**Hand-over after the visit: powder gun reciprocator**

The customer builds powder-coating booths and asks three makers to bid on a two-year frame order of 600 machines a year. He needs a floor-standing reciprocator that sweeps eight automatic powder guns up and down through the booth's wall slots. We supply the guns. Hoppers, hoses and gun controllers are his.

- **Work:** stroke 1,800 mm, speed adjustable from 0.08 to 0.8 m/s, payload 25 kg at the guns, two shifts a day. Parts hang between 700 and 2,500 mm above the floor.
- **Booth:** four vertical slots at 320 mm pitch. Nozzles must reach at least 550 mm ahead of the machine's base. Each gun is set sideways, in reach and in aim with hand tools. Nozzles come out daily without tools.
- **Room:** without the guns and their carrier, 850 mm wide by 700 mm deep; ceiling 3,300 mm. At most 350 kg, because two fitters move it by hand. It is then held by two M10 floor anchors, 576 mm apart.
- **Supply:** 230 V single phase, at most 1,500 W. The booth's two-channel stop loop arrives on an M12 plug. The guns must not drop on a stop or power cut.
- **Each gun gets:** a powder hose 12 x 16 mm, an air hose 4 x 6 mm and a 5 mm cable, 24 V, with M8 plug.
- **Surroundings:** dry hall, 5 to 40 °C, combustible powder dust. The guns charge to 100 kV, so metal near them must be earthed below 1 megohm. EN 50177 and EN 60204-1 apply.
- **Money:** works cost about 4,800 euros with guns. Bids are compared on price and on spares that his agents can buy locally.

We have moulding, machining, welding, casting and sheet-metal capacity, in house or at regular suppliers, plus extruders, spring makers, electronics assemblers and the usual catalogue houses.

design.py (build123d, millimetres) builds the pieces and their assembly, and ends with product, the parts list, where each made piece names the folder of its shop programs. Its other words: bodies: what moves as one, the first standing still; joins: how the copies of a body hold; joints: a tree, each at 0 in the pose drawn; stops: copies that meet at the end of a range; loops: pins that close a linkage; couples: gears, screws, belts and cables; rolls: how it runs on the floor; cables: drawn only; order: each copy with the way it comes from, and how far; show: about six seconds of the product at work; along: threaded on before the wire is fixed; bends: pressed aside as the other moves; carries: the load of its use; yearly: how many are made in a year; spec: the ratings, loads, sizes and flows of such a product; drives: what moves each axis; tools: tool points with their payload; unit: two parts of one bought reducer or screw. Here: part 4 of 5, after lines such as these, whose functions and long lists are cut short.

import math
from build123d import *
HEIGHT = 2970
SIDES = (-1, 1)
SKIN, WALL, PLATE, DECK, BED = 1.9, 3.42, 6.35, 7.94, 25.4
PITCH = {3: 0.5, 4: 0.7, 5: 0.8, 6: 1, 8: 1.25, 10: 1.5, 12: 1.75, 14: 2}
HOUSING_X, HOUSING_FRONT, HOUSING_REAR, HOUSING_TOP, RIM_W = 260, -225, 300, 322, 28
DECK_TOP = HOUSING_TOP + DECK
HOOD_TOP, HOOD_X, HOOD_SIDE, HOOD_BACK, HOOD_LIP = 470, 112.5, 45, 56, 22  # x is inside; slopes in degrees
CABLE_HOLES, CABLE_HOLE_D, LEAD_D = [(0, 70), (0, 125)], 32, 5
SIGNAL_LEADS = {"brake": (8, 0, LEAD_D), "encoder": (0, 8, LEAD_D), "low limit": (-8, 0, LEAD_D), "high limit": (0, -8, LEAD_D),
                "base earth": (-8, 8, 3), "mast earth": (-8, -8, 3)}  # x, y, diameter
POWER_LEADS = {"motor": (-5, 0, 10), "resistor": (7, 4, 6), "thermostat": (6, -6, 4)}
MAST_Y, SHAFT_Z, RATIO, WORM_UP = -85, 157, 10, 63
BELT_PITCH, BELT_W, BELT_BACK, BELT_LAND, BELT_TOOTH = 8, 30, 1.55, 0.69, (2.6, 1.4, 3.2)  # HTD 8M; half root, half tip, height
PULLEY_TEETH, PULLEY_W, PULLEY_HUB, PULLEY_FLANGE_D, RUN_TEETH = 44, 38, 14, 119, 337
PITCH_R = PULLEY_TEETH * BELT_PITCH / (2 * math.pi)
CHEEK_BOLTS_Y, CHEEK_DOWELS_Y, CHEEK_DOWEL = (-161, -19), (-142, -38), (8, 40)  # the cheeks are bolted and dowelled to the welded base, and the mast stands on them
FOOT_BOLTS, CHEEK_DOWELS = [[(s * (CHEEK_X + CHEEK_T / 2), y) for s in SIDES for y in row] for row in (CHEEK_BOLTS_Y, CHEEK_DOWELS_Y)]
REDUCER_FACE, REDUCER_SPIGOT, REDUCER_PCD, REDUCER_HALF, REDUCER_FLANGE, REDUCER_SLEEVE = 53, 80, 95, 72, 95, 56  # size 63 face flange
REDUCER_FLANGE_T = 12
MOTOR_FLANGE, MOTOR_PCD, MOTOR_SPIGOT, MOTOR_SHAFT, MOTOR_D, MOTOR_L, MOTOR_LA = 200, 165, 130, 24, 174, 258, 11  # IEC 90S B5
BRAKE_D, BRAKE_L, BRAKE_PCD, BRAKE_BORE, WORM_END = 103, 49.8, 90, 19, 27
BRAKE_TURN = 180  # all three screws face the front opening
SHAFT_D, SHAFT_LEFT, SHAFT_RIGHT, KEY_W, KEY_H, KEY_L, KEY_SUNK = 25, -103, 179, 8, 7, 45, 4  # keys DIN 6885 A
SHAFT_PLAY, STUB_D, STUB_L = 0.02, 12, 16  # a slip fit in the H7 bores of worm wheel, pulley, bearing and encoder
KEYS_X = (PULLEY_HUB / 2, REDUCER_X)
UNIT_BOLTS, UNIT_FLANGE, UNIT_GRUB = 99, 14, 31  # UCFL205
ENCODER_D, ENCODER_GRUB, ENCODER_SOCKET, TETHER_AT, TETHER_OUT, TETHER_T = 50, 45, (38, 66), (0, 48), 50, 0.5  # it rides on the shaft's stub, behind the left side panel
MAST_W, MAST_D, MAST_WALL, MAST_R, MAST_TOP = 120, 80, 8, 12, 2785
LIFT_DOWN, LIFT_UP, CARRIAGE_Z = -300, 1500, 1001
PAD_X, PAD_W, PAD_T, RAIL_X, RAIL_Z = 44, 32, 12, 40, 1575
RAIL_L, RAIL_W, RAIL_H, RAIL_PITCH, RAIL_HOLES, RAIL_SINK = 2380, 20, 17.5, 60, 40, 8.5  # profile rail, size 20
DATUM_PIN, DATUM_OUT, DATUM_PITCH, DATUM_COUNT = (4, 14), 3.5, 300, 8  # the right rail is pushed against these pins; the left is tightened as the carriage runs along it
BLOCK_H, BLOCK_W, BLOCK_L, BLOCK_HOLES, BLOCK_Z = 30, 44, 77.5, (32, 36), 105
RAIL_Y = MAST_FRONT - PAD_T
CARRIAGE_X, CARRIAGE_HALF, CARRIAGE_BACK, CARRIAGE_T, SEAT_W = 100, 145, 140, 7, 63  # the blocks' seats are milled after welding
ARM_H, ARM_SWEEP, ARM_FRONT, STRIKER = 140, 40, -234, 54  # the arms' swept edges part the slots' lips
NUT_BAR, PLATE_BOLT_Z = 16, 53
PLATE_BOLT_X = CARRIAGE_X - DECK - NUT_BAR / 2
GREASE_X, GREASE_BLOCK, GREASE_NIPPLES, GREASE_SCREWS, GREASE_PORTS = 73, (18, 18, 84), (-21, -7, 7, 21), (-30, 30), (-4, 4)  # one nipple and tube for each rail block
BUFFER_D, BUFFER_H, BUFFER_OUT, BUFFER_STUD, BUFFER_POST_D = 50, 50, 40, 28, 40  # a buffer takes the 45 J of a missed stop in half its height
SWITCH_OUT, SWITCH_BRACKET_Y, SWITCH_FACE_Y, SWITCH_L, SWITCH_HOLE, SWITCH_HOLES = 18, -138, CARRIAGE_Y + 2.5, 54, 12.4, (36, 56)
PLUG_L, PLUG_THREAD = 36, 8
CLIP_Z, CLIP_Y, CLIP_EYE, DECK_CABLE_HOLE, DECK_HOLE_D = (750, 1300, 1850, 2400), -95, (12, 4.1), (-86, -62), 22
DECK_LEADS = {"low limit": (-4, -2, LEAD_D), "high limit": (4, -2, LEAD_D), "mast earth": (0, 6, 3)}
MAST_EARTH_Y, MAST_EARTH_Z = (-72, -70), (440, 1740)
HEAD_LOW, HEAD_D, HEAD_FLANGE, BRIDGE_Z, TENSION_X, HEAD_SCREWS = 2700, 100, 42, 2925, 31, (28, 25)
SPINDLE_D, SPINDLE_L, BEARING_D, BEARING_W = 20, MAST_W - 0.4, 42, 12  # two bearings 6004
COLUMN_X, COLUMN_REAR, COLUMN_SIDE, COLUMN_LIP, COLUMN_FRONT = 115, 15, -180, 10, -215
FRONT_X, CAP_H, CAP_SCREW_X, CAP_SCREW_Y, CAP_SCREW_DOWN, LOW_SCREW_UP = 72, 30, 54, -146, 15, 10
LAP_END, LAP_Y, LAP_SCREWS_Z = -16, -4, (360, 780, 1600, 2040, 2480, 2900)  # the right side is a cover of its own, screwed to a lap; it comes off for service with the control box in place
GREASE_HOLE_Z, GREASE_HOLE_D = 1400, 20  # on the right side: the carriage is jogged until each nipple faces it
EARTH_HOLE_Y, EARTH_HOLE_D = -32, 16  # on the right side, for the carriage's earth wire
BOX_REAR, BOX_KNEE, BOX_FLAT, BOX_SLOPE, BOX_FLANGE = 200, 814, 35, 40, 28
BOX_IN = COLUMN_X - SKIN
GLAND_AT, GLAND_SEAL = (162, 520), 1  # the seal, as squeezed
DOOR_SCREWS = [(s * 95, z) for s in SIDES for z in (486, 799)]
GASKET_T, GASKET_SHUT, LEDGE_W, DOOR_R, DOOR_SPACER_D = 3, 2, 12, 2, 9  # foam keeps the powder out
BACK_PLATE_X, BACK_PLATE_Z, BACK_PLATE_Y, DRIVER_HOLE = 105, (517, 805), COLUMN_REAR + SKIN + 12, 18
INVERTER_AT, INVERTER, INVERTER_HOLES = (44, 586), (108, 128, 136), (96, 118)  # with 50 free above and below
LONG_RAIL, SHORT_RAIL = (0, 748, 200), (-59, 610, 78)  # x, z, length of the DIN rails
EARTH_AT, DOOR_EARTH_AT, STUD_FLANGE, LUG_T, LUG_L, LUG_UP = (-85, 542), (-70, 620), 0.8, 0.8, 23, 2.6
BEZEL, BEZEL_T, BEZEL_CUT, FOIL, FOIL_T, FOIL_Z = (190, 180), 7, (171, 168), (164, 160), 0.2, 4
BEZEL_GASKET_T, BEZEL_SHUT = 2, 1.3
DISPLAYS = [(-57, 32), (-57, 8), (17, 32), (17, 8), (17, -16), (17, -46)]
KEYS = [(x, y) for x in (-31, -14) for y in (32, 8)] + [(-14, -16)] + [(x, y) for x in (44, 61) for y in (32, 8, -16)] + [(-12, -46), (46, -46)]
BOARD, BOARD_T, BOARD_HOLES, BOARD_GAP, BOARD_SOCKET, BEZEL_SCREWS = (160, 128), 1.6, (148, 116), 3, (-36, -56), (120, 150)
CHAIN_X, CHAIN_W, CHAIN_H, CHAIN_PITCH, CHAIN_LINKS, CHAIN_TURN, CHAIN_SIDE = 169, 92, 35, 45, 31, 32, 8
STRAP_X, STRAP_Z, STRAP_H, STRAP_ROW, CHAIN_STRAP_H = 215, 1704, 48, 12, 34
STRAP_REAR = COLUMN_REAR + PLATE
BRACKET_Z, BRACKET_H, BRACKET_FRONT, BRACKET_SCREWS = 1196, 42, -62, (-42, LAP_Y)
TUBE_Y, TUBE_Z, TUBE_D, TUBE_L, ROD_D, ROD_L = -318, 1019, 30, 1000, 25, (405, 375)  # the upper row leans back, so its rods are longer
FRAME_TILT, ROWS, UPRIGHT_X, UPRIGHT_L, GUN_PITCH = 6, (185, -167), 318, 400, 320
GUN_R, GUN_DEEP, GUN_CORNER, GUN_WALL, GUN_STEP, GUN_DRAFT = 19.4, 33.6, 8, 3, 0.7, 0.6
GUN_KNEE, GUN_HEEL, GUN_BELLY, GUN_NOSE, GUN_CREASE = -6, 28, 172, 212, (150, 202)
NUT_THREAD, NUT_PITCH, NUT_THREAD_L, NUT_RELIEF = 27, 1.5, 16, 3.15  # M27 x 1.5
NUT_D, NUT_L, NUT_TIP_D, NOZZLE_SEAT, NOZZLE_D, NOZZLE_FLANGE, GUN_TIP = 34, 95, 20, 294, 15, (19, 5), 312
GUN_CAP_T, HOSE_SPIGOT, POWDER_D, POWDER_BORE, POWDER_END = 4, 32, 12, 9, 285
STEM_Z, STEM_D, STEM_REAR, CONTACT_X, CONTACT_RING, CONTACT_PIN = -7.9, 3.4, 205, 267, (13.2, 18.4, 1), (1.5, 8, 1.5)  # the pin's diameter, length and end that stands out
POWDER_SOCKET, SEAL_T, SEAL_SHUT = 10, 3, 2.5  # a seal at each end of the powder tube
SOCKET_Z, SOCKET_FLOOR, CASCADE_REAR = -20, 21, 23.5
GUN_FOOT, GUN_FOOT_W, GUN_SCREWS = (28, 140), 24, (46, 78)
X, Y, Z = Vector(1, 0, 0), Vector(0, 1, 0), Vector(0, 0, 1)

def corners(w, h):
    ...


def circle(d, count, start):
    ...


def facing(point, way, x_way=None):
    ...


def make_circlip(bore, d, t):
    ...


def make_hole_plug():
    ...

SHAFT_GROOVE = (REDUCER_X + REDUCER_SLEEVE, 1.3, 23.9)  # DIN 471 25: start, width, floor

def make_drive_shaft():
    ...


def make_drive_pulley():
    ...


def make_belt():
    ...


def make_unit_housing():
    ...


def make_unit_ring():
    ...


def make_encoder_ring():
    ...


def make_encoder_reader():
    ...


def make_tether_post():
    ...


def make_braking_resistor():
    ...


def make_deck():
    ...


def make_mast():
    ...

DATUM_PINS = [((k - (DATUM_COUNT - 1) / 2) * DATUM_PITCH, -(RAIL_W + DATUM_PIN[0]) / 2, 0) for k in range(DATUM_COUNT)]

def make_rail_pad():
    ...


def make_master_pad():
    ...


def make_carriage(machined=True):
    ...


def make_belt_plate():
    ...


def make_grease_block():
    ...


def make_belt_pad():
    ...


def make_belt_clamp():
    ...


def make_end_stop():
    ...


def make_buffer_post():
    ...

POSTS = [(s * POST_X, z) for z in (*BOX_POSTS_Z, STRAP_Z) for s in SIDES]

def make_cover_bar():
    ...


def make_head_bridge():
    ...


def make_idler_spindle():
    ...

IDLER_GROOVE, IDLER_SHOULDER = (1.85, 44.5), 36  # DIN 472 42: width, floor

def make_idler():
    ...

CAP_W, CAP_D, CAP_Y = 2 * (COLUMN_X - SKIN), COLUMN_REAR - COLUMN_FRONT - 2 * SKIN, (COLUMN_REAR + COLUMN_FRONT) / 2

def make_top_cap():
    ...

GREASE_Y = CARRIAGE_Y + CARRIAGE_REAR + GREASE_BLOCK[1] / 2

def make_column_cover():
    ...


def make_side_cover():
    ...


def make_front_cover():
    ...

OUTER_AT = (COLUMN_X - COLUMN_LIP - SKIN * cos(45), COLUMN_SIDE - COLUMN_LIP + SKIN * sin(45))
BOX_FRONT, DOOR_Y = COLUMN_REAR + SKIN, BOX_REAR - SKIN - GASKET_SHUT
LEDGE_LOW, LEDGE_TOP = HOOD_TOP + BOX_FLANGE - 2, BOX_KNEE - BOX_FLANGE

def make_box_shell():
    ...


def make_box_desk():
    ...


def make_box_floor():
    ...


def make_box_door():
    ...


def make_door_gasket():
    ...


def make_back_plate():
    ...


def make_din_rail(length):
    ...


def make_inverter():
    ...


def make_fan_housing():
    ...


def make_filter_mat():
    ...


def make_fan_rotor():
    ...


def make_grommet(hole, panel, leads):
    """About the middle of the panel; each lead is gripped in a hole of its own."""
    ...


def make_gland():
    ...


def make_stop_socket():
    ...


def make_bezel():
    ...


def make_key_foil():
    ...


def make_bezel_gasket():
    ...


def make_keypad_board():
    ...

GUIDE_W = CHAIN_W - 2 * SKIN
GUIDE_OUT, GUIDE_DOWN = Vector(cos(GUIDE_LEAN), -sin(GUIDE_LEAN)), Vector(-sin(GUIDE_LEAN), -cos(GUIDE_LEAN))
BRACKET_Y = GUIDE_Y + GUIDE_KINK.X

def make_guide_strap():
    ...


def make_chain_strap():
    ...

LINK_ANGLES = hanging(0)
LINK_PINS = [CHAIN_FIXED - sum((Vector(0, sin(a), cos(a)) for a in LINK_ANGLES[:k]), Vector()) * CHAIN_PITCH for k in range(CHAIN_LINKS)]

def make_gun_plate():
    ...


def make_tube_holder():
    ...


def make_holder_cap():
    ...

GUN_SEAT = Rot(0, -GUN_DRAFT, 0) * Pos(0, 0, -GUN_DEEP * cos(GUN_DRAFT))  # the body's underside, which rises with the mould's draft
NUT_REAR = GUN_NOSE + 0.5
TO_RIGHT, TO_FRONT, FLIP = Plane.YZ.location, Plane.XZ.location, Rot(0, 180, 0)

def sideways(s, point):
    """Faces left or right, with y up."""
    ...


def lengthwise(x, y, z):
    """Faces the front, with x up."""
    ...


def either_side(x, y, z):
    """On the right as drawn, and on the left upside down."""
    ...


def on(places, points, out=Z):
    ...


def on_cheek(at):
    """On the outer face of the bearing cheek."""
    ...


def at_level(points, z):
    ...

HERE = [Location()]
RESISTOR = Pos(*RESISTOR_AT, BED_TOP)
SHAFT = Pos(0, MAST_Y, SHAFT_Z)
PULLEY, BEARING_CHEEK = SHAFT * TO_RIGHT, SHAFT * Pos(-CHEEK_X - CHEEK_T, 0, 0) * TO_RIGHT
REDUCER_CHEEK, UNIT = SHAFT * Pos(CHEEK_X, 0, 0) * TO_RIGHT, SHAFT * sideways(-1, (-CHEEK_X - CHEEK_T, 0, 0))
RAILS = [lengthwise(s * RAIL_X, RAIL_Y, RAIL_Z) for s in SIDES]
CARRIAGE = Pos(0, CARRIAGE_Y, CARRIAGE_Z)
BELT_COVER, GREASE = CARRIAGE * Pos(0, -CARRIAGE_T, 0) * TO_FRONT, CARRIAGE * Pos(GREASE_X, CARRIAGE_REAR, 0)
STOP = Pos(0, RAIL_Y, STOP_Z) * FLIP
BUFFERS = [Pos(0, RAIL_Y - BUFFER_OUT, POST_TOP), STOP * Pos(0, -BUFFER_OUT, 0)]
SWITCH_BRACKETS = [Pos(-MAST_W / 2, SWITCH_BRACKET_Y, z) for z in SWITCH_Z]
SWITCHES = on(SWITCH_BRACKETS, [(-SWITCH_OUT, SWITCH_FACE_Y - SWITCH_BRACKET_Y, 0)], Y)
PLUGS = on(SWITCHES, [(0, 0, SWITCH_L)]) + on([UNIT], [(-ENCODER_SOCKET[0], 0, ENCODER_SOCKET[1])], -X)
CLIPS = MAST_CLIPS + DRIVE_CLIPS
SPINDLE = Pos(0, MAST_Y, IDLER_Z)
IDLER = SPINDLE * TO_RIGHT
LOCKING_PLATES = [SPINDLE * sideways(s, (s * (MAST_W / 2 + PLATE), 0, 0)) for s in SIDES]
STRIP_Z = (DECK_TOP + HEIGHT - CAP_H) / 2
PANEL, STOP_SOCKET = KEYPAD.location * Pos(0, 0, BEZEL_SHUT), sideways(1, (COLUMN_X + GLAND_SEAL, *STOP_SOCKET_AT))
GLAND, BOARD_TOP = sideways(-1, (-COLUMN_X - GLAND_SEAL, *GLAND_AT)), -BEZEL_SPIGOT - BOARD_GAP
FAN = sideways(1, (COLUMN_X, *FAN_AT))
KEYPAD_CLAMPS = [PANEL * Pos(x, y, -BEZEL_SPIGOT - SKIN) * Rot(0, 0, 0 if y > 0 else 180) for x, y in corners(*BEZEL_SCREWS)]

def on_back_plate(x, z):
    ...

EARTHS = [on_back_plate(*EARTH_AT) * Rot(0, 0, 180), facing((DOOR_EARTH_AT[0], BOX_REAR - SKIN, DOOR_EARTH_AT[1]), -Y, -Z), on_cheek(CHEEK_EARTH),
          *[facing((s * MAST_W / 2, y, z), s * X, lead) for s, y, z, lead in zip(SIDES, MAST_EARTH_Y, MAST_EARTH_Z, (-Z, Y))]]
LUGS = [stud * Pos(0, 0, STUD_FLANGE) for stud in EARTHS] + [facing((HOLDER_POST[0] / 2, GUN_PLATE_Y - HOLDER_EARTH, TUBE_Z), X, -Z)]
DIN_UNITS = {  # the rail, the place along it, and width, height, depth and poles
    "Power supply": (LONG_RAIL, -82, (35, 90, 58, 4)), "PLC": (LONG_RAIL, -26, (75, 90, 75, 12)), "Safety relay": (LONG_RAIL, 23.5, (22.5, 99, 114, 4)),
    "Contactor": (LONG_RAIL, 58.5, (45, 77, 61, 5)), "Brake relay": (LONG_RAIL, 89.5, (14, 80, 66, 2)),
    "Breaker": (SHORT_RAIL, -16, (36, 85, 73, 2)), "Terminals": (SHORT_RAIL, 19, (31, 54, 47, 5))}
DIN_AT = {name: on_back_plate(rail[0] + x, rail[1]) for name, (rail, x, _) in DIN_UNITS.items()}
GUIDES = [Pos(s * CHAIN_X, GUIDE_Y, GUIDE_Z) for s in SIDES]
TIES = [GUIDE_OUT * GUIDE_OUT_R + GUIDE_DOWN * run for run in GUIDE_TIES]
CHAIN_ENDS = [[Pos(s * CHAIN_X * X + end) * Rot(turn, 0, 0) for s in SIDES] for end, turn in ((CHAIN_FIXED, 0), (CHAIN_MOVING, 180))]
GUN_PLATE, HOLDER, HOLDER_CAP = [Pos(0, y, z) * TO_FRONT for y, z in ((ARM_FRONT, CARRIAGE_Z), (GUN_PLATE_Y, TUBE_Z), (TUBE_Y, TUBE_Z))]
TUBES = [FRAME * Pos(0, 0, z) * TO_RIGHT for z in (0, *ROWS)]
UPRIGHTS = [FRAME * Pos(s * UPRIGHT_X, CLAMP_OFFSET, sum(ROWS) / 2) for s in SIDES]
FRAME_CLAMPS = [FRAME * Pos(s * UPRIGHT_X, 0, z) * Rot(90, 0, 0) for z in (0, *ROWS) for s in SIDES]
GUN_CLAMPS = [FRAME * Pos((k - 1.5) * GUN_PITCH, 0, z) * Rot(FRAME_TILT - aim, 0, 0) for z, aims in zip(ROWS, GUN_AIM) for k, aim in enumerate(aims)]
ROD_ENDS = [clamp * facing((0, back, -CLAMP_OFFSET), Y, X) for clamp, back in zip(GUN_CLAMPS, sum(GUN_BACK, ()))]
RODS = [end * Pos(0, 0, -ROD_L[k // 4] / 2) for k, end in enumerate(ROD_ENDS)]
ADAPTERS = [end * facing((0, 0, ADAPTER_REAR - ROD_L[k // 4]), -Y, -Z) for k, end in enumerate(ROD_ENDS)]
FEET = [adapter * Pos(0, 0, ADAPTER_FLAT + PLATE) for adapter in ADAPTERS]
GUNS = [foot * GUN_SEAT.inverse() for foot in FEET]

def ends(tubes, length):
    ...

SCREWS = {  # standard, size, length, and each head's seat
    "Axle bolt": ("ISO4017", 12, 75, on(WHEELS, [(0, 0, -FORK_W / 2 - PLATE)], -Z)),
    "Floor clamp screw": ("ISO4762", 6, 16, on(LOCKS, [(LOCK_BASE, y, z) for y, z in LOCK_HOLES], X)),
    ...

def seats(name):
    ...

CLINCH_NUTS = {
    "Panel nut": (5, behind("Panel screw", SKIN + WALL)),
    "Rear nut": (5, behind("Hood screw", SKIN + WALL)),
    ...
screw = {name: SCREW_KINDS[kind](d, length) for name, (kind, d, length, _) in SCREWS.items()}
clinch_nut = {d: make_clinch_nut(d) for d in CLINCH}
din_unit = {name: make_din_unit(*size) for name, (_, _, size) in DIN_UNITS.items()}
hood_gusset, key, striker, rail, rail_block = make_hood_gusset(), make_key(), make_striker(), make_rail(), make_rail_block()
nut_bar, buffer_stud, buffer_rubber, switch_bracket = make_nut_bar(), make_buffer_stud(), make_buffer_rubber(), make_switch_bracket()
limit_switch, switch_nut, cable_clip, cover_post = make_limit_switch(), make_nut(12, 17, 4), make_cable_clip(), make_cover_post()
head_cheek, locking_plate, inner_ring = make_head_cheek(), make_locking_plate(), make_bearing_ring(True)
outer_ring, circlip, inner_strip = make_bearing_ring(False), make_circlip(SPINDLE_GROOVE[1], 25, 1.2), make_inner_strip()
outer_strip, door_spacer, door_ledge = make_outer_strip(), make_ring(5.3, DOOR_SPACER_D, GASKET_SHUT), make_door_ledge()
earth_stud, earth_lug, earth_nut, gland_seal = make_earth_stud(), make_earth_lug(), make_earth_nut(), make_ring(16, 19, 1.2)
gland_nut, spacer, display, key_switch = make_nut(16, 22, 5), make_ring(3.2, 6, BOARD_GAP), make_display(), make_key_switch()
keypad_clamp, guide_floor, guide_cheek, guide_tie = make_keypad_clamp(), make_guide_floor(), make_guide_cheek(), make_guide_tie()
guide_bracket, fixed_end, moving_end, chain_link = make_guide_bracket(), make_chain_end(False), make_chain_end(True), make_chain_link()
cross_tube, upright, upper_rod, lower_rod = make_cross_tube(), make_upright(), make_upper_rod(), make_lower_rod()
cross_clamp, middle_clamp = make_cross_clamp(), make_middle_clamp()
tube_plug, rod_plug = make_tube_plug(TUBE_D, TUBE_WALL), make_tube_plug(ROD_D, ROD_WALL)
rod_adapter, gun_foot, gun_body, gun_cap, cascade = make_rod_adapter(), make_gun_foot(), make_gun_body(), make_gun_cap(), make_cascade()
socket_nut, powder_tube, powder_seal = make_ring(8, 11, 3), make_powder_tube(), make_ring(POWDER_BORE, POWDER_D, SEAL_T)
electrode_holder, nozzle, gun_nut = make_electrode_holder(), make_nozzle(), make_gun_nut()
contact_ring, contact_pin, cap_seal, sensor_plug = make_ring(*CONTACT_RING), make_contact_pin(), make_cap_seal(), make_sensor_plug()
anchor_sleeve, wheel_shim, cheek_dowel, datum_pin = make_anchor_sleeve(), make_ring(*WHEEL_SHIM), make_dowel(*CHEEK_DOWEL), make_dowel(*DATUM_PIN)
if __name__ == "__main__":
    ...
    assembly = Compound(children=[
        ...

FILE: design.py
        SHAFT * make_drive_shaft(),  # Drive shaft-1
        *[SHAFT * Pos(x, 0, SHAFT_D / 2 - KEY_SUNK) * key for x in KEYS_X],  # Shaft key
        PULLEY * Pos(0, 0, SHAFT_GROOVE[0]) * make_circlip(SHAFT_GROOVE[2], 31, 1.2),  # Shaft circlip-1
        PULLEY * make_drive_pulley(),  # Drive pulley-1
        PULLEY * make_belt(),  # Belt-1
        UNIT * make_unit_housing(),  # Flange bearing housing-1
        UNIT * make_unit_ring(),  # Flange bearing ring-1
        UNIT * make_encoder_ring(),  # Encoder ring-1
        UNIT * make_encoder_reader(),  # Encoder reader-1
        on_cheek(TETHER_AT) * make_tether_post(),  # Tether post-1
        RESISTOR * make_braking_resistor(),  # Braking resistor-1
        Pos(0, 0, HOUSING_TOP) * make_deck(),  # Deck-1
        Pos(0, MAST_Y, DECK_TOP) * make_mast(),  # Mast-1
        RAILS[0] * make_rail_pad(),  # Rail pad-1
        RAILS[1] * make_master_pad(),  # Master pad-1
        *[RAILS[1] * Pos(u, v, DATUM_OUT - DATUM_PIN[1]) * datum_pin for u, v, _ in DATUM_PINS],  # Datum pin
        *[at * rail for at in RAILS],  # Rail
        *[lengthwise(x, RAIL_Y, CARRIAGE_Z + z) * rail_block for x, z in corners(2 * RAIL_X, 2 * BLOCK_Z)],  # Rail block
        CARRIAGE * make_carriage(),  # Carriage-1

        *[at * nut_bar for at in either_side(PLATE_BOLT_X, ARM_FRONT + NUT_BAR / 2, CARRIAGE_Z)],  # Nut bar
        *[CARRIAGE * facing((0, BLOCK_H - BUFFER_OUT, s * CARRIAGE_HALF), s * Z, X) * striker for s in SIDES],  # Striker
        GREASE * make_grease_block(),  # Grease block-1
        BELT_COVER * make_belt_plate(),  # Belt plate-1
        CARRIAGE * lengthwise(0, -CARRIAGE_T, 0) * make_belt_pad(),  # Belt pad-1
        lengthwise(0, MAST_Y - PITCH_R + BELT_LAND, CARRIAGE_Z) * make_belt_clamp(),  # Belt clamp-1
        STOP * make_end_stop(),  # End stop-1
        BUFFERS[0] * make_buffer_post(),  # Buffer post-1
        *[at * buffer_stud for at in BUFFERS],  # Buffer stud
        *[at * buffer_rubber for at in BUFFERS],  # Buffer
        *[at * switch_bracket for at in SWITCH_BRACKETS],  # Switch bracket
        *[at * limit_switch for at in SWITCHES],  # Limit switch
        *[at * sensor_plug for at in PLUGS],  # Sensor plug
        *[at * switch_nut for at in on(SWITCH_BRACKETS, [(-SWITCH_OUT, y, 0) for y in (-4, WALL)], Y)],  # Switch nut
        *[at * cable_clip for at in CLIPS],  # Cable clip
        *[at * cover_post for at in on(HERE, [(x, COLUMN_REAR - SKIN, z) for x, z in POSTS], Y)],  # Cover post
        Pos(0, COLUMN_FRONT + SKIN, DECK_TOP) * make_cover_bar(),  # Cover bar-1
        *[SPINDLE * Rot(0, 0, turn) * Pos(MAST_W / 2, 0, 0) * head_cheek for turn in (180, 0)],  # Head cheek
        Pos(0, MAST_Y, BRIDGE_Z) * make_head_bridge(),  # Head bridge-1
        *[at * locking_plate for at in LOCKING_PLATES],  # Locking plate
        SPINDLE * make_idler_spindle(),  # Idler spindle-1
        IDLER * make_idler(),  # Idler-1
        *[at * inner_ring for at in on([IDLER], [(0, 0, -BEARING_W), (0, 0, 0)])],  # Idler bearing inner
        *[at * outer_ring for at in on([IDLER], [(0, 0, -BEARING_W), (0, 0, 0)])],  # Idler bearing outer
        *[at * circlip for at in ends([IDLER], 2 * BEARING_W)],  # Spindle circlip
        IDLER * Pos(0, 0, BEARING_W) * make_circlip(36, IDLER_GROOVE[1], 1.75),  # Idler circlip-1
        Pos(0, CAP_Y, HEIGHT) * make_top_cap(),  # Top cap-1
        Pos(0, 0, DECK_TOP) * make_column_cover(),  # Column cover-1
        Pos(0, 0, DECK_TOP) * make_side_cover(),  # Side cover-1
        Pos(0, COLUMN_FRONT, DECK_TOP) * make_front_cover(),  # Front cover-1
        sideways(1, (COLUMN_X, GREASE_Y, GREASE_HOLE_Z)) * make_hole_plug(),  # Grease plug-1
        sideways(1, (COLUMN_X - SKIN / 2, EARTH_HOLE_Y, MAST_EARTH_Z[1])) * make_grommet(EARTH_HOLE_D, SKIN, [(0, 0, 3)]),  # Earth grommet-1
        *[at * inner_strip for at in either_side(FRONT_X, COLUMN_FRONT, STRIP_Z)],  # Inner strip
        *[at * outer_strip for at in either_side(*OUTER_AT, STRIP_Z)],  # Outer strip
        Pos(0, 0, HOOD_TOP) * make_box_shell(),  # Box shell-1
        Pos(0, 0, BOX_KNEE) * make_box_desk(),  # Box desk-1
        Pos(0, 0, HOOD_TOP) * make_box_floor(),  # Box floor-1
        Pos(0, BOX_REAR, HOOD_TOP + 1) * TO_FRONT * make_box_door(),  # Box door-1
        Pos(0, BOX_REAR - SKIN, HOOD_TOP + 1) * TO_FRONT * make_door_gasket(),  # Door gasket-1
        *[at * door_spacer for at in on(HERE, [(x, DOOR_Y, z) for x, z in DOOR_SCREWS], Y)],  # Door spacer
        *[Pos(s * (BOX_IN - LEDGE_W / 2), DOOR_Y, LEDGE_LOW) * TO_FRONT * door_ledge for s in SIDES],  # Door ledge
        Pos(0, BACK_PLATE_Y, BACK_PLATE_Z[0]) * make_back_plate(),  # Back plate-1
        on_back_plate(*LONG_RAIL[:2]) * make_din_rail(LONG_RAIL[2]),  # Long DIN rail-1
        on_back_plate(*SHORT_RAIL[:2]) * make_din_rail(SHORT_RAIL[2]),  # Short DIN rail-1
        DIN_AT["Power supply"] * din_unit["Power supply"],  # Power supply-1
        DIN_AT["PLC"] * din_unit["PLC"],  # PLC-1
        DIN_AT["Safety relay"] * din_unit["Safety relay"],  # Safety relay-1
        DIN_AT["Contactor"] * din_unit["Contactor"],  # Contactor-1
        DIN_AT["Brake relay"] * din_unit["Brake relay"],  # Brake relay-1
        DIN_AT["Breaker"] * din_unit["Breaker"],  # Breaker-1
        DIN_AT["Terminals"] * din_unit["Terminals"],  # Terminals-1
        on_back_plate(*INVERTER_AT) * make_inverter(),  # Inverter-1
        FAN * make_fan_housing(),  # Fan housing-1
        FAN * make_fan_rotor(),  # Fan rotor-1
        FAN * make_filter_mat(),  # Filter mat-1
        *[at * earth_stud for at in EARTHS],  # Earth stud
        *[at * earth_lug for at in LUGS],  # Earth lug
        *[at * earth_nut for at in on(LUGS[:-1], [(0, 0, LUG_T)])],  # Earth nut
        Pos(*CABLE_HOLES[0], HOOD_TOP + SKIN / 2) * make_grommet(CABLE_HOLE_D, SKIN, SIGNAL_LEADS.values()),  # Signal grommet-1
        Pos(*CABLE_HOLES[1], HOOD_TOP + SKIN / 2) * make_grommet(CABLE_HOLE_D, SKIN, POWER_LEADS.values()),  # Power grommet-1
        Pos(*DECK_CABLE_HOLE, DECK_TOP - DECK / 2) * make_grommet(DECK_HOLE_D, DECK, DECK_LEADS.values()),  # Deck grommet-1
        GLAND * make_gland(),  # Cable gland-1
        STOP_SOCKET * make_stop_socket(),  # Stop socket-1
        *[at * gland_seal for at in on([GLAND, STOP_SOCKET], [(0, 0, -GLAND_SEAL)])],  # Gland seal
        *[at * gland_nut for at in on([GLAND, STOP_SOCKET], [(0, 0, -GLAND_SEAL - SKIN)], -Z)],  # Gland nut
        PANEL * make_bezel(),  # Bezel-1
        PANEL * Pos(0, 0, -BEZEL_GASKET_T) * make_bezel_gasket(),  # Bezel gasket-1
        PANEL * Pos(0, 0, FOIL_Z) * make_key_foil(),  # Key foil-1
        PANEL * Pos(0, 0, BOARD_TOP - BOARD_T) * make_keypad_board(),  # Keypad board-1
        *[at * spacer for at in on([PANEL], at_level(corners(*BOARD_HOLES), BOARD_TOP))],  # Board spacer
        *[PANEL * Pos(x, y, BOARD_TOP) * display for x, y in DISPLAYS],  # Display
        *[PANEL * Pos(x, y, BOARD_TOP) * key_switch for x, y in KEYS],  # Key switch
        *[at * keypad_clamp for at in KEYPAD_CLAMPS],  # Keypad clamp
        Pos(0, STRAP_REAR, STRAP_Z) * TO_FRONT * make_guide_strap(),  # Guide strap-1
        *[at * guide_floor for at in GUIDES],  # Guide floor
        *[guide * Pos(x, 0, 0) * TO_RIGHT * guide_cheek for guide in GUIDES for x in (-CHAIN_W / 2, GUIDE_W / 2)],  # Guide cheek
        *[guide * facing((0, p.X, p.Y), (0, GUIDE_OUT.X, GUIDE_OUT.Y), X) * guide_tie for guide in GUIDES for p in TIES],  # Guide tie
        *[at * guide_bracket for at in either_side(COLUMN_X, BRACKET_Y, BRACKET_Z)],  # Guide bracket
        *[at * fixed_end for at in CHAIN_ENDS[0]],  # Chain fixed end
        *[at * moving_end for at in CHAIN_ENDS[1]],  # Chain moving end
        *[Pos(s * CHAIN_X * X + pin) * Rot(-angle, 0, 0) * chain_link for s in SIDES for pin, angle in zip(LINK_PINS, LINK_ANGLES)],  # Chain link
        GUN_PLATE * make_gun_plate(),  # Gun plate-1
        GUN_PLATE * Pos(0, -PLATE_BOLT_Z, DECK) * make_chain_strap(),  # Chain strap-1
        HOLDER * make_tube_holder(),  # Tube holder-1
        HOLDER_CAP * make_holder_cap(),  # Holder cap-1
        *[at * cross_tube for at in TUBES],  # Cross tube
        *[at * upright for at in UPRIGHTS],  # Upright
        *[at * upper_rod for at in RODS[:4]],  # Upper rod
        *[at * lower_rod for at in RODS[4:]],  # Lower rod
        *[at * middle_clamp for at in FRAME_CLAMPS[:2]],  # Middle clamp
        *[at * cross_clamp for at in FRAME_CLAMPS[2:] + GUN_CLAMPS],  # Cross clamp
        *[at * tube_plug for at in ends(TUBES, TUBE_L)],  # Tube plug
        *[at * rod_plug for at in ends(UPRIGHTS, UPRIGHT_L) + ROD_ENDS],  # Rod plug
        *[at * rod_adapter for at in ADAPTERS],  # Rod adapter
        *[at * gun_foot for at in FEET],  # Gun foot
        *[at * gun_body for at in GUNS],  # Gun body
        *[at * gun_cap for at in GUNS],  # Gun cap
        *[at * cap_seal for at in GUNS],  # Cap seal
        *[at * cascade for at in GUNS],  # Cascade
        *[at * contact_pin for at in on(GUNS, [(CONTACT_X, 0, STEM_Z)], X)],  # Contact pin
        *[at * socket_nut for at in on(GUNS, [(SOCKET_FLOOR, 0, SOCKET_Z)], -X)],  # Socket nut
        *[at * powder_tube for at in on(GUNS, [(SEAL_SHUT, 0, 0)], X)],  # Powder tube
        *[at * powder_seal for at in on(GUNS, [(0, 0, 0), (POWDER_END - SEAL_T, 0, 0)], X)],  # Powder seal
        *[at * electrode_holder for at in GUNS],  # Electrode holder
        *[at * contact_ring for at in on(GUNS, [(CONTACT_X, 0, 0)], X)],  # Contact ring
        *[gun * Pos(NOZZLE_SEAT, 0, 0) * TO_RIGHT * nozzle for gun in GUNS],  # Nozzle
        *[at * gun_nut for at in on(GUNS, [(NUT_REAR, 0, 0)], X)],  # Gun nut
        *[at * clinch_nut[5] for at in CLINCH_NUTS["Panel nut"][1]],  # Panel nut
        *[at * clinch_nut[5] for at in CLINCH_NUTS["Rear nut"][1]],  # Rear nut
        *[at * clinch_nut[6] for at in CLINCH_NUTS["Cap nut"][1]],  # Cap nut
        *[at * clinch_nut[4] for at in CLINCH_NUTS["Back plate nut"][1]],  # Back plate nut
        *[at * clinch_nut[4] for at in CLINCH_NUTS["Fan nut"][1]],  # Fan nut
        *[at * clinch_nut[6] for at in CLINCH_NUTS["Bracket nut"][1]],  # Bracket nut
        *[at * clinch_nut[6] for at in CLINCH_NUTS["Hood nut"][1]],  # Hood nut
        *[at * clinch_nut[6] for at in CLINCH_NUTS["Cover nut"][1]],  # Cover nut
        *[at * clinch_nut[6] for at in CLINCH_NUTS["Lap nut"][1]],  # Lap nut
        *[at * clinch_nut[5] for at in CLINCH_NUTS["Door nut"][1]],  # Door nut
        *[at * screw["Axle bolt"] for at in seats("Axle bolt")],  # Axle bolt
        *[at * screw["Floor clamp screw"] for at in seats("Floor clamp screw")],  # Floor clamp screw
        *[at * screw["Resistor screw"] for at in seats("Resistor screw")],  # Resistor screw
        *[at * screw["Cheek screw"] for at in seats("Cheek screw")],  # Cheek screw
        *[at * screw["Tether screw"] for at in seats("Tether screw")],  # Tether screw
        *[at * screw["Motor bolt"] for at in seats("Motor bolt")],  # Motor bolt
        *[at * screw["Brake screw"] for at in seats("Brake screw")],  # Brake screw
        *[at * screw["Reducer screw"] for at in seats("Reducer screw")],  # Reducer screw
        *[at * screw["Bearing bolt"] for at in seats("Bearing bolt")],  # Bearing bolt
        *[at * screw["Pulley set screw"] for at in seats("Pulley set screw")],  # Pulley set screw
        *[at * screw["Bearing set screw"] for at in seats("Bearing set screw")],  # Bearing set screw
        *[at * screw["Encoder set screw"] for at in seats("Encoder set screw")],  # Encoder set screw
        *[at * screw["Rail screw"] for at in seats("Rail screw")],  # Rail screw
        *[at * screw["Block screw"] for at in seats("Block screw")],  # Block screw
        *[at * screw["Belt screw"] for at in seats("Belt screw")],  # Belt screw
        *[at * screw["Belt plate screw"] for at in seats("Belt plate screw")],  # Belt plate screw
        *[at * screw["Grease block screw"] for at in seats("Grease block screw")],  # Grease block screw
        *[at * screw["Stop screw"] for at in seats("Stop screw")],  # Stop screw
        *[at * screw["Switch screw"] for at in seats("Switch screw")],  # Switch screw
        *[at * screw["Clip screw"] for at in seats("Clip screw")],  # Clip screw
        *[at * screw["Tension bolt"] for at in seats("Tension bolt")],  # Tension bolt
        *[at * screw["Spindle screw"] for at in seats("Spindle screw")],  # Spindle screw
        *[at * screw["Mast bolt"] for at in seats("Mast bolt")],  # Mast bolt
        *[at * screw["Deck screw"] for at in seats("Deck screw")],  # Deck screw
        *[at * screw["Cap screw"] for at in seats("Cap screw")],  # Cap screw
        *[at * screw["Front cover screw"] for at in seats("Front cover screw")],  # Front cover screw
        *[at * screw["Column cover screw"] for at in seats("Column cover screw")],  # Column cover screw
        *[at * screw["Lap screw"] for at in seats("Lap screw")],  # Lap screw
        *[at * screw["Rear screw"] for at in seats("Rear screw")],  # Rear screw
        *[at * screw["Hood screw"] for at in seats("Hood screw")],  # Hood screw
        *[at * screw["Panel screw"] for at in seats("Panel screw")],  # Panel screw
        *[at * screw["Box screw"] for at in seats("Box screw")],  # Box screw
        *[at * screw["Box floor screw"] for at in seats("Box floor screw")],  # Box floor screw
        *[at * screw["DIN rail screw"] for at in seats("DIN rail screw")],  # DIN rail screw
        *[at * screw["Inverter screw"] for at in seats("Inverter screw")],  # Inverter screw
        *[at * screw["Fan screw"] for at in seats("Fan screw")],  # Fan screw
        *[at * screw["Board screw"] for at in seats("Board screw")],  # Board screw
        *[at * screw["Keypad screw"] for at in seats("Keypad screw")],  # Keypad screw
        *[at * screw["Door screw"] for at in seats("Door screw")],  # Door screw
        *[at * screw["Strap screw"] for at in seats("Strap screw")],  # Strap screw
        *[at * screw["Bracket screw"] for at in seats("Bracket screw")],  # Bracket screw
        *[at * screw["Guide screw"] for at in seats("Guide screw")],  # Guide screw
        *[at * screw["Guide foot screw"] for at in seats("Guide foot screw")],  # Guide foot screw
        *[at * screw["Fixed end screw"] for at in seats("Fixed end screw")],  # Fixed end screw
        *[at * screw["Moving end screw"] for at in seats("Moving end screw")],  # Moving end screw
        *[at * screw["Gun plate screw"] for at in seats("Gun plate screw")],  # Gun plate screw
        *[at * screw["Chain strap screw"] for at in seats("Chain strap screw")],  # Chain strap screw
        *[at * screw["Holder screw"] for at in seats("Holder screw")],  # Holder screw
        *[at * screw["Holder cap screw"] for at in seats("Holder cap screw")],  # Holder cap screw
        *[at * screw["Holder earth screw"] for at in seats("Holder earth screw")],  # Holder earth screw
        *[at * screw["Pinch screw"] for at in seats("Pinch screw")],  # Pinch screw
        *[at * screw["Middle pinch screw"] for at in seats("Middle pinch screw")],  # Middle pinch screw
        *[at * screw["Gun screw"] for at in seats("Gun screw")],  # Gun screw
        *[at * screw["Gun earth screw"] for at in seats("Gun earth screw")],  # Gun earth screw
    ])


# ---- The product ----

def copies(name, *numbers):
    """The copies of these numbers, or all of a screw's."""
    return [f"{name}-{k}" for k in numbers or range(1, len(seats(name)) + 1)]


def first(name, count):
    return copies(name, *range(1, count + 1))


def one(*names):
    return [f"{name}-1" for name in names]


def xyz(vector):
    return [round(c, 4) for c in Vector(vector)]


def point(place, *local):
    return xyz((place * Pos(*local)).position)


def way(place, local):
    return xyz(Vector(point(place, Vector(local) * 1000)) / 1000 - place.position / 1000)


def made(material, finish, *names):
    return {name: {"folder": name.lower().replace(" ", "_"), "material": material, "finish": finish} for name in names}


def unit(bought, material, finish, grams, **more):
    return {"bought": bought, "material": material, "finish": finish, "grams": grams, **more}


def thread(male, d, start, end, pitch=None):
    return {"male": male, "d": d, "pitch": pitch or PITCH[d], "from": xyz(start), "to": xyz(end)}


def tapped(d, points, inward, depth):
    return [thread(False, d, p, Vector(p) + Vector(inward) * depth) for p in points]


BLACK, ORANGE, SILVER = "#121214 paint", "#f09212 paint", "aluminium"
S235, DC01, AL6061 = "mild steel S235", "steel DC01", "aluminium 6061-T6"
WHEEL_NAME = "load wheel 80 x 40, polyurethane on cast iron, two ball bearings of bore 12, 200 kg"
LOCK_NAME = "push-pull toggle clamp, 27 stroke, 2.3 kN, with rubber foot"
MOTOR_NAME = "three-phase induction motor, frame 90S, flange B5, 1.1 kW, 1420 rpm, 230 V in delta, with PTC thermistors"
REDUCER_NAME = "worm gear reducer size 63, 10:1, hollow bore 25, input 90 B5, second worm shaft end"
BRAKE_NAME = "spring-applied brake 8 N m, 24 V, bore 19, 103 x 49.8, flange"
UNIT_NAME = "flange bearing unit UCFL205, oval, bore 25"
ENCODER_NAME = "incremental encoder 50 mm, blind hollow shaft 12 in its own bearings, spring tether, 2500 pulses, 24 V, connector M12"
RAIL_NAME = f"profile rail and carriage 20, standard, {RAIL_L} long, two carriages with side grease ports"
BUFFER_NAME = "rubber buffer 50 x 50 M10, stud 28 mm"
FAN_NAME = "filter fan 24 V 4 W, 45 m3/h through its mat, IP54, cut-out 93 x 93"
CASCADE_NAME = "high-voltage cascade 100 kV, 100 uA, 24 V in, potted, with insulated stem and sprung contact pin"
HOLDER_NAME = "electrode holder for a flat spray nozzle, with contact ring and air-rinsed needle"
CHAIN_NAME = "drag chain 25 x 75, pitch 45, open"

PIECES = {
    **made(S235, BLACK, "Bed plate", "Plinth", "Wheel bearer", "Housing side", "Housing front", "Housing rear", "Housing rim", "Reducer cheek", "Bearing cheek",
           "Deck", "Mast", "Rail pad", "Master pad", "Cover post", "Cover bar", "Head cheek", "Head bridge", "Carriage", "Nut bar", "Top cap", "Guide strap", "Guide bracket", "Gun plate", "Chain strap",
           "Clamp pad", "Corner bar", "Buffer post", "Anchor sleeve", "Striker"),
    **made(S235, "zinc steel", "Switch bracket", "Locking plate", "Belt plate"),
    **made(DC01, BLACK, "Belly plate", "Side panel", "Front panel", "Hood", "Hood gusset", "Front cover", "Guide floor", "Guide cheek", "Guide tie"),
    **made(DC01, ORANGE, "Column cover", "Side cover", "Box shell", "Box desk", "Box floor", "Box door", "Door ledge", "Back plate"),
    **made(DC01, "zinc steel", "Keypad clamp"),
    **made("steel C45", "steel", "Drive shaft", "Idler spindle"),
    **made(AL6061, SILVER, "Belt pad", "Belt clamp", "End stop", "Idler", "Bezel", "Tube holder", "Holder cap", "Cross clamp", "Middle clamp"),
    **made("aluminium 6063-T6", SILVER, "Cross tube", "Upright", "Upper rod", "Lower rod"),
    **made(AL6061, BLACK, "Rod adapter"),
    **made("acetal (POM)", "black plastic", "Gun foot", "Gun nut"),
    **made("acetal (POM)", "white plastic", "Powder tube"),
    **made("PTFE", "black plastic", "Nozzle"),
    **made("ABS", "#f59a0c plastic", "Gun body"),
    **made("ABS", "black plastic", "Gun cap"),
    **made("silicone", "black rubber", "Cap seal"),
    **made("rubber EPDM", "#2c2d30 rubber", "Inner strip", "Outer strip"),
    **made("foam", "black rubber", "Door gasket", "Bezel gasket"),
    **made("PET", "clear", "Key foil"),
    **made("FR4", "green", "Keypad board"),
    **{name: {"bought": f"{kind} M{d}x{length}", "finish": "zinc steel"} for name, (kind, d, length, _) in SCREWS.items()},
    **{name: {"bought": f"CLINCH M{d}"} for name, (d, _) in CLINCH_NUTS.items()},
    "Axle nut": {"bought": "ISO7040 M12"},
    "Cheek dowel": {"bought": "ISO2338 {}x{}".format(*CHEEK_DOWEL)},
    "Datum pin": {"bought": "ISO2338 {}x{}".format(*DATUM_PIN)},
    "Idler bearing inner": {"bought": "BEARING 6004"},
    "Idler bearing outer": {"bought": "BEARING 6004"},
    "Wheel centre": unit(WHEEL_NAME, "cast iron", "grey paint", 543),
    "Wheel tread": unit(WHEEL_NAME, "polyurethane", "#7a2a1c plastic", 87),
    "Wheel bearings": unit(WHEEL_NAME, "bearing steel", "steel", 54),
    "Wheel shim": unit("shim ring 12 x 18 x 1, DIN 988", "steel", "steel", 1.1),
    "Floor clamp body": unit(LOCK_NAME, "steel", "zinc steel", 300),
    "Floor clamp handle": unit(LOCK_NAME, "steel", "zinc steel", 50),
    "Floor clamp grip": unit(LOCK_NAME, "PVC", "#d8201a plastic", 9),
    "Floor clamp link": unit(LOCK_NAME, "steel", "zinc steel", 17),
    "Floor clamp plunger": unit(LOCK_NAME, "steel", "zinc steel", 55),
    "Floor clamp foot": unit(LOCK_NAME, "rubber", "black rubber", 4),
    "Reducer case": unit(REDUCER_NAME, "aluminium", "#8fa3b8 paint", 3700, threads=[
        *tapped(8, [(-REDUCER_FACE, y, z) for y, z in circle(REDUCER_PCD, 4, 45)], X, 14),
        *tapped(10, [(x, REDUCER_FLANGE, WORM_UP + z) for x, z in circle(MOTOR_PCD, 4, 45)], -Y, REDUCER_FLANGE_T),
        *tapped(5, [(x, -REDUCER_HALF, WORM_UP + z) for x, z in circle(BRAKE_PCD, 3, BRAKE_TURN)], Y, 12)]),
    "Worm wheel": unit(REDUCER_NAME, "phosphor bronze", "bronze", 1800),
    "Worm": unit(REDUCER_NAME, "steel", "steel", 700),
    "Motor housing": unit(MOTOR_NAME, "aluminium", "#8fa3b8 paint", 8600),
    "Motor cowl": unit(MOTOR_NAME, "steel", "#8fa3b8 paint", 375),
    "Motor rotor": unit(MOTOR_NAME, "steel", "steel", 3900),
    "Brake body": unit(BRAKE_NAME, "steel", "blackened steel", 1790),
    "Brake rotor": unit(BRAKE_NAME, "aluminium", "aluminium", 144),
    "Shaft key": unit(f"parallel key DIN 6885 A {KEY_W} x {KEY_H} x {KEY_L}", "steel", "steel", 19),
    "Shaft circlip": unit("retaining ring for a shaft of 25, DIN 471, 1.2 thick", "spring steel", "blackened steel", 1.9, flexible=True),
    "Spindle circlip": unit("retaining ring for a shaft of 20, DIN 471, 1.2 thick", "spring steel", "blackened steel", 1.3),
    "Idler circlip": unit("retaining ring for a bore of 42, DIN 472, 1.75 thick", "spring steel", "blackened steel", 5.4, flexible=True),
    "Drive pulley": unit("timing pulley HTD 8M, 44 teeth, for belt 30, flanged, bore 25 with keyway", "steel", "blackened steel", 2700, threads=[
        thread(False, 8, (s * SHAFT_D / 2, 0, (PULLEY_W + PULLEY_HUB) / 2), (s * 25, 0, (PULLEY_W + PULLEY_HUB) / 2)) for s in SIDES]),
    "Belt": unit(f"timing belt HTD 8M, 30 wide, steel cords, open, {(2 * RUN_TEETH + PULLEY_TEETH) * BELT_PITCH} long", "rubber", "black rubber", 1100, flexible=True),
    "Flange bearing housing": unit(UNIT_NAME, "cast iron", "#2f5a3c paint", 535),
    "Flange bearing ring": unit(UNIT_NAME, "bearing steel", "steel", 86, threads=[
        thread(False, 6, (x * SHAFT_D / 2, y * SHAFT_D / 2, UNIT_GRUB), (x * 16.85, y * 16.85, UNIT_GRUB)) for x, y in circle(2, 3, 30)[:2]]),
    "Encoder ring": unit(ENCODER_NAME, "stainless steel", "steel", 60, threads=[thread(False, 4, (s * STUB_D / 2, 0, ENCODER_GRUB), (s * 13, 0, ENCODER_GRUB)) for s in SIDES]),
    "Encoder reader": unit(ENCODER_NAME, "aluminium", "black paint", 130, threads=[
        thread(True, 12, (-ENCODER_SOCKET[0], 0, ENCODER_SOCKET[1]), (10 - ENCODER_SOCKET[0], 0, ENCODER_SOCKET[1]), 1)]),
    "Tether post": unit("male-female hexagon standoff M5 x 50 + 8, 8 across flats, brass", "brass", "brass", 23, threads=[
        thread(True, 5, (0, 0, 0), (0, 0, -8)), thread(False, 5, (0, 0, TETHER_OUT), (0, 0, TETHER_OUT - 10))]),
    "Sensor plug": unit("moulded sensor plug M12, 4 poles, A-coded, female, straight", "PVC", "black plastic", 12, threads=[thread(False, 12, (0, 0, -PLUG_THREAD), (0, 0, 0), 1)]),
    "Braking resistor": unit("braking resistor 100 ohm 200 W, aluminium housed, IP65, with thermal switch 130 C", "aluminium", "aluminium", 480),
    "Rail": unit(RAIL_NAME, "bearing steel", "steel", 5260),  # its maker's caps shut the screw holes and are not drawn
    "Rail block": unit(RAIL_NAME, "bearing steel", "steel", 300, threads=tapped(5, [(u, v, BLOCK_H) for v, u in corners(*BLOCK_HOLES)], -Z, 6)),
    "Grease block": unit("lubrication block, 4 nipples DIN 71412 A, 4 outlets for 4 mm tube", "aluminium", "aluminium", 80, threads=tapped(5, [(0, 0, z) for z in GREASE_SCREWS], Y, 10)),
    "Grease plug": unit("hole plug for a 20 mm hole, flat head 24", "PA6", "black plastic", 1.3, flexible=True),
    "Buffer stud": unit(BUFFER_NAME, "zinc steel", "zinc steel", 62, threads=[thread(True, 10, (0, 0, 0), (0, 0, -BUFFER_STUD))]),
    "Buffer": unit(BUFFER_NAME, "rubber", "black rubber", 105),
    "Limit switch": unit("inductive proximity switch M12, 4 mm, NC, 24 V, connector M12", "brass", "chrome", 25, threads=[thread(True, 12, (0, 0, 0), (0, 0, SWITCH_L), 1)]),
    "Switch nut": unit("panel nut M12 x 1, 17 across flats", "brass", "chrome", 4, threads=[thread(False, 12, (0, 0, 0), (0, 0, 4), 1)]),
    "Cable clip": unit("steel cable clamp for a lead of 5 mm, one M5 screw", "zinc steel", "zinc steel", 4),
    "Long DIN rail": unit(f"DIN rail 35 x 7.5, {LONG_RAIL[2]} long", "zinc steel", "zinc steel", 68),
    "Short DIN rail": unit(f"DIN rail 35 x 7.5, {SHORT_RAIL[2]} long", "zinc steel", "zinc steel", 27),
    "Power supply": unit("DIN rail power supply 230 V to 24 V, 2.5 A, 60 W", "PC", "#55585c plastic", 190),
    "PLC": unit("PLC 24 V, 8 inputs with 2 fast counters, 6 outputs, RS-485", "PC", "#d6d6cf plastic", 300),
    "Safety relay": unit("safety relay 24 V, two channels with cross-fault check, 3 safety contacts 6 A, feedback loop", "PC", "#f0c810 plastic", 190),
    "Contactor": unit("contactor 20 A AC-1, 3 poles and mirror contact, coil 24 V", "PA6", "#d6d6cf plastic", 230),
    "Brake relay": unit("relay 24 V, 8 A, on DIN rail socket", "PA6", "#2a56a0 plastic", 60),
    "Breaker": unit("circuit breaker 2 poles, C16, 230 V", "PA6", "white plastic", 220),
    "Terminals": unit("DIN rail earth terminal block, 5 bridged ways, 4 mm2", "PA6", "#a8c020 plastic", 55),
    "Inverter": unit("frequency inverter 1.5 kW, 230 V single phase in, 7.5 A out, with brake chopper, safe torque off, brake contact, PTC input and fan", "PC", "#303236 plastic", 1400),
    "Fan housing": unit(FAN_NAME, "ABS", "light grey plastic", 180),
    "Fan rotor": unit(FAN_NAME, "PA6", "black plastic", 30),
    "Filter mat": unit(FAN_NAME, "felt", "white fabric", 2),

    "Earth stud": unit("weld stud M6 x 10, ISO 13918 PT, steel 4.8, copper plated", "steel", "copper", 2, threads=[thread(True, 6, (0, 0, STUD_FLANGE), (0, 0, 10))]),
    "Earth lug": unit("crimp ring terminal M6, 2.5 mm2", "copper", "tin", 1.3),
    "Earth nut": unit("serrated flange nut M6, class 8, zinc plated, DIN 6923", "steel", "zinc steel", 3.8, threads=[thread(False, 6, (0, 0, 0), (0, 0, 6))]),
    "Signal grommet": unit("split cable grommet for a 32 mm hole, six leads of 3 to 5 mm", "rubber", "black rubber", 9, flexible=True),
    "Power grommet": unit("split cable grommet for a 32 mm hole, three leads of 4 to 10 mm", "rubber", "black rubber", 9, flexible=True),
    "Deck grommet": unit("split cable grommet for a 22 mm hole, three leads of 3 to 5 mm", "rubber", "black rubber", 6, flexible=True),
    "Earth grommet": unit("split cable grommet for a 16 mm hole, one lead of 3 mm", "rubber", "black rubber", 2, flexible=True),
    "Stop socket": unit("panel socket M12, 4 poles, A-coded, 4 A, thread M16 x 1.5, with leads", "brass", "chrome", 18, threads=[thread(True, 16, (0, 0, 0), (0, 0, -8), 1.5)]),
    "Door spacer": unit("spacer 5.3 x 9 x 2", "PA6", "white plastic", 0.1),
    "Cable gland": unit("nylon cable gland M16 x 1.5 with dome nut, IP68", "PA6", "light grey plastic", 6.4, threads=[thread(True, 16, (0, 0, 0), (0, 0, -8), 1.5)]),
    "Gland seal": unit("flat sealing washer 16 x 19 x 1.2 for a gland M16", "rubber NBR", "black rubber", 0.1),
    "Gland nut": unit("gland locknut M16 x 1.5", "PA6", "light grey plastic", 1.3, threads=[thread(False, 16, (0, 0, 0), (0, 0, 5), 1.5)]),
    "Board spacer": unit("spacer 3.2 x 6 x 3", "PA6", "white plastic", 0.1),
    "Display": unit("LED display, three digits of 9 mm, green, common cathode", "PC", "#0c2a14 plastic", 3),
    "Key switch": unit("tactile switch 6 x 6 with round cap 10", "PA6", "#23262b plastic", 0.8),
    "Chain link": unit(f"{CHAIN_NAME}, link", "PA6", "black plastic", 32),
    "Chain fixed end": unit(f"{CHAIN_NAME}, end bracket with eyes", "PA6", "black plastic", 24),
    "Chain moving end": unit(f"{CHAIN_NAME}, end bracket with pins", "PA6", "black plastic", 24),
    "Tube plug": unit("tube end plug, domed, for tube dia. 30 x 3-5", "polyethylene", "black plastic", 2.8, flexible=True),
    "Rod plug": unit("tube end plug, domed, for tube dia. 25 x 1-3", "polyethylene", "black plastic", 2.1, flexible=True),
    "Cascade": unit(CASCADE_NAME, "epoxy", "#b9b49a plastic", 130, threads=[
        thread(True, 8, (12, 0, SOCKET_Z), (CASCADE_REAR, 0, SOCKET_Z), 0.5),
        *[thread(False, 5, point(GUN_SEAT, x, 0, GUN_WALL), point(GUN_SEAT, x, 0, GUN_WALL + 9)) for x in GUN_SCREWS]]),
    "Socket nut": unit("slotted ring nut M8 x 0.5", "brass", "chrome", 1, threads=[thread(False, 8, (0, 0, 0), (0, 0, 3), 0.5)]),
    "Powder seal": unit("sealing ring 9 x 12 x 3", "silicone", "white rubber", 0.2),
    "Contact pin": unit(CASCADE_NAME, "brass", "brass", 0.1),
    "Electrode holder": unit(HOLDER_NAME, "PTFE", "white plastic", 11),
    "Contact ring": unit(HOLDER_NAME, "stainless steel", "steel", 1),
}
PIECES["Gun body"]["threads"] = [thread(True, NUT_THREAD, (GUN_NOSE + NUT_RELIEF, 0, 0), (GUN_NOSE + NUT_THREAD_L, 0, 0), NUT_PITCH)]
PIECES["Gun nut"]["threads"] = [thread(False, NUT_THREAD, (0, 0, 0), (0, 0, NUT_THREAD_L + 1), NUT_PITCH)]

GUN_NUMBERS, HANDS = range(1, len(GUNS) + 1), ((1, "left"), (2, "right"))
ROD = dict(zip(GUN_NUMBERS, first("Upper rod", 4) + first("Lower rod", 4)))
CLAMPS = first("Middle clamp", 2) + first("Cross clamp", len(FRAME_CLAMPS + GUN_CLAMPS) - 2)  # in the order of their places
GUN_PIECES = ["Gun earth screw", "Rod adapter", "Gun foot", "Gun body", "Gun cap", "Cap seal", "Cascade", "Contact pin", "Socket nut", "Powder tube", "Electrode holder", "Contact ring", "Nozzle", "Gun nut"]
LINKS = {hand: [f"{hand} link {k + 1}" for k in range(CHAIN_LINKS)] for _, hand in HANDS}

BODIES = {
    "frame": [],
    "carriage": [*one("Carriage", "Belt plate", "Belt pad", "Belt clamp", "Grease block", "Gun plate", "Chain strap", "Tube holder", "Holder cap", "Holder earth screw"), f"Earth lug-{len(LUGS)}",
                 *first("Rail block", 4), *first("Nut bar", 2), *first("Striker", 2), *first("Chain moving end", 2),
                 *first("Cross tube", 3), *first("Upright", 2), *CLAMPS[:6], *first("Pinch screw", 24), *copies("Middle pinch screw"), *first("Tube plug", 6), *first("Rod plug", 4),
                 *[c for name in ("Block screw", "Belt screw", "Belt plate screw", "Grease block screw", "Moving end screw", "Gun plate screw", "Chain strap screw", "Holder screw", "Holder cap screw") for c in copies(name)]],
    **{f"gun {k}": [CLAMPS[k + 5], *copies("Pinch screw", *range(4 * k + 21, 4 * k + 25)), ROD[k], f"Rod plug-{k + 4}", *[f"{name}-{k}" for name in GUN_PIECES],
                    *copies("Gun screw", 2 * k - 1, 2 * k), *copies("Powder seal", 2 * k - 1, 2 * k)] for k in GUN_NUMBERS},
    "drive shaft": [*one("Drive shaft", "Shaft circlip", "Drive pulley", "Worm wheel", "Flange bearing ring", "Encoder ring"), *first("Shaft key", 2),
                    *copies("Pulley set screw"), *copies("Bearing set screw"), *copies("Encoder set screw")],
    "motor shaft": one("Motor rotor", "Worm", "Brake rotor"),
    "idler": [*one("Idler", "Idler circlip"), *first("Idler bearing outer", 2)],
    **{f"wheel {k}": [f"Wheel centre-{k}", f"Wheel tread-{k}"] for k in range(1, 5)},
    **{f"{hand} {part}": [f"Floor clamp {name}-{k}" for name in names] for k, hand in HANDS for part, names in (("handle", ("handle", "grip")), ("link", ("link",)), ("plunger", ("plunger", "foot")))},
    **{body: [f"Chain link-{(k - 1) * CHAIN_LINKS + n + 1}"] for k, hand in HANDS for n, body in enumerate(LINKS[hand])},
}


def joined(how, base, *others):
    return [[other, base, how] for other in others]


JOINS = [
    *joined("weld", "Bed plate-1", *first("Wheel bearer", 4), *first("Anchor sleeve", 2), *one("Belly plate", "Plinth")),
    *joined("press", "Bed plate-1", *first("Cheek dowel", len(CHEEK_DOWELS))),
    *joined("weld", "Plinth-1", *first("Housing side", 2), *first("Clamp pad", 2), "Housing front-1"),
    *[j for k, _ in HANDS for j in joined("weld", f"Housing side-{k}", f"Corner bar-{k}", *one("Housing front", "Housing rim"))],
    *joined("weld", "Housing front-1", "Housing rim-1"),
    *joined("weld", "Hood-1", *first("Hood gusset", 2)),
    *joined("weld", "Deck-1", *one("Mast", "Cover bar", "Buffer post")),
    *joined("weld", "Mast-1", *one("Rail pad", "Master pad"), *first("Cover post", 6), *first("Head cheek", 2)),
    *[[pad, cheek, "weld"] for pad, cheek in zip(one("Rail pad", "Master pad"), first("Head cheek", 2))],
    *joined("press", "Master pad-1", *first("Datum pin", DATUM_COUNT)),
    *joined("weld", "Head bridge-1", *first("Head cheek", 2)),
    *joined("weld", "Carriage-1", *first("Nut bar", 2), *first("Striker", 2)),
    *joined("weld", "Box shell-1", *one("Box desk", "Box floor", "Back plate"), *first("Door ledge", 2)),
    *[j for k, _ in HANDS for cheek in copies("Guide cheek", 2 * k - 1, 2 * k) for j in joined("weld", cheek, f"Guide floor-{k}", *copies("Guide tie", 3 * k - 2, 3 * k - 1, 3 * k))],
    *[[f"Earth stud-{k + 1}", base, "weld"] for k, base in enumerate(one("Back plate", "Box door", "Bearing cheek", "Mast", "Mast"))],
    *[[f"Panel nut-{k + 1}", (first("Housing side", 2) + one("Housing front"))[k // 4], "press"] for k in range(12)],
    *[[f"Bracket nut-{k + 1}", f"Guide bracket-{k // 2 + 1}", "press"] for k in range(4)],
    *joined("press", "Housing rear-1", *first("Rear nut", 3)),
    *joined("press", "Top cap-1", *first("Cap nut", 6)),
    *joined("press", "Back plate-1", *first("Back plate nut", 8)),
    *joined("press", "Box shell-1", *first("Fan nut", 4)),
    *joined("press", "Hood-1", *first("Hood nut", 2)),
    *joined("press", "Column cover-1", *first("Cover nut", 2), *first("Lap nut", len(LAP_SCREWS_Z) + 1)),
    *joined("press", "Side cover-1", "Cover nut-3"),
    *joined("press", "Box floor-1", *copies("Door nut", 1, 3)),
    *joined("press", "Box desk-1", *copies("Door nut", 2, 4)),
    *joined("snap", "Deck-1", "Deck grommet-1"),
    *joined("snap", "Box floor-1", *one("Signal grommet", "Power grommet")),
    *joined("snap", "Side cover-1", *one("Grease plug", "Earth grommet")),
    *joined("snap", "Drive shaft-1", "Shaft circlip-1"),
    *joined("snap", "Idler spindle-1", *first("Spindle circlip", 2)),
    *joined("snap", "Idler-1", "Idler circlip-1"),
    *joined("press", "Idler-1", *first("Idler bearing outer", 2)),
    *joined("glue", "Front cover-1", *first("Inner strip", 2)),
    *[[strip, cover, "glue"] for strip, cover in zip(first("Outer strip", 2), one("Column cover", "Side cover"))],
    *joined("glue", "Bezel-1", *one("Key foil", "Bezel gasket")),
    *joined("glue", "Box door-1", "Door gasket-1"),
    *joined("solder", "Keypad board-1", *first("Display", len(DISPLAYS)), *first("Key switch", len(KEYS))),
    *[[f"{name}-1", "Long DIN rail-1" if rail is LONG_RAIL else "Short DIN rail-1", "snap"] for name, (rail, _, _) in DIN_UNITS.items()],
    *joined("clamp", "Cross tube-1", *one("Tube holder", "Holder cap")),
    *[j for k in range(6) for tube in (f"Cross tube-{k // 2 + 1}", f"Upright-{k % 2 + 1}") for j in joined("clamp", tube, CLAMPS[k])],
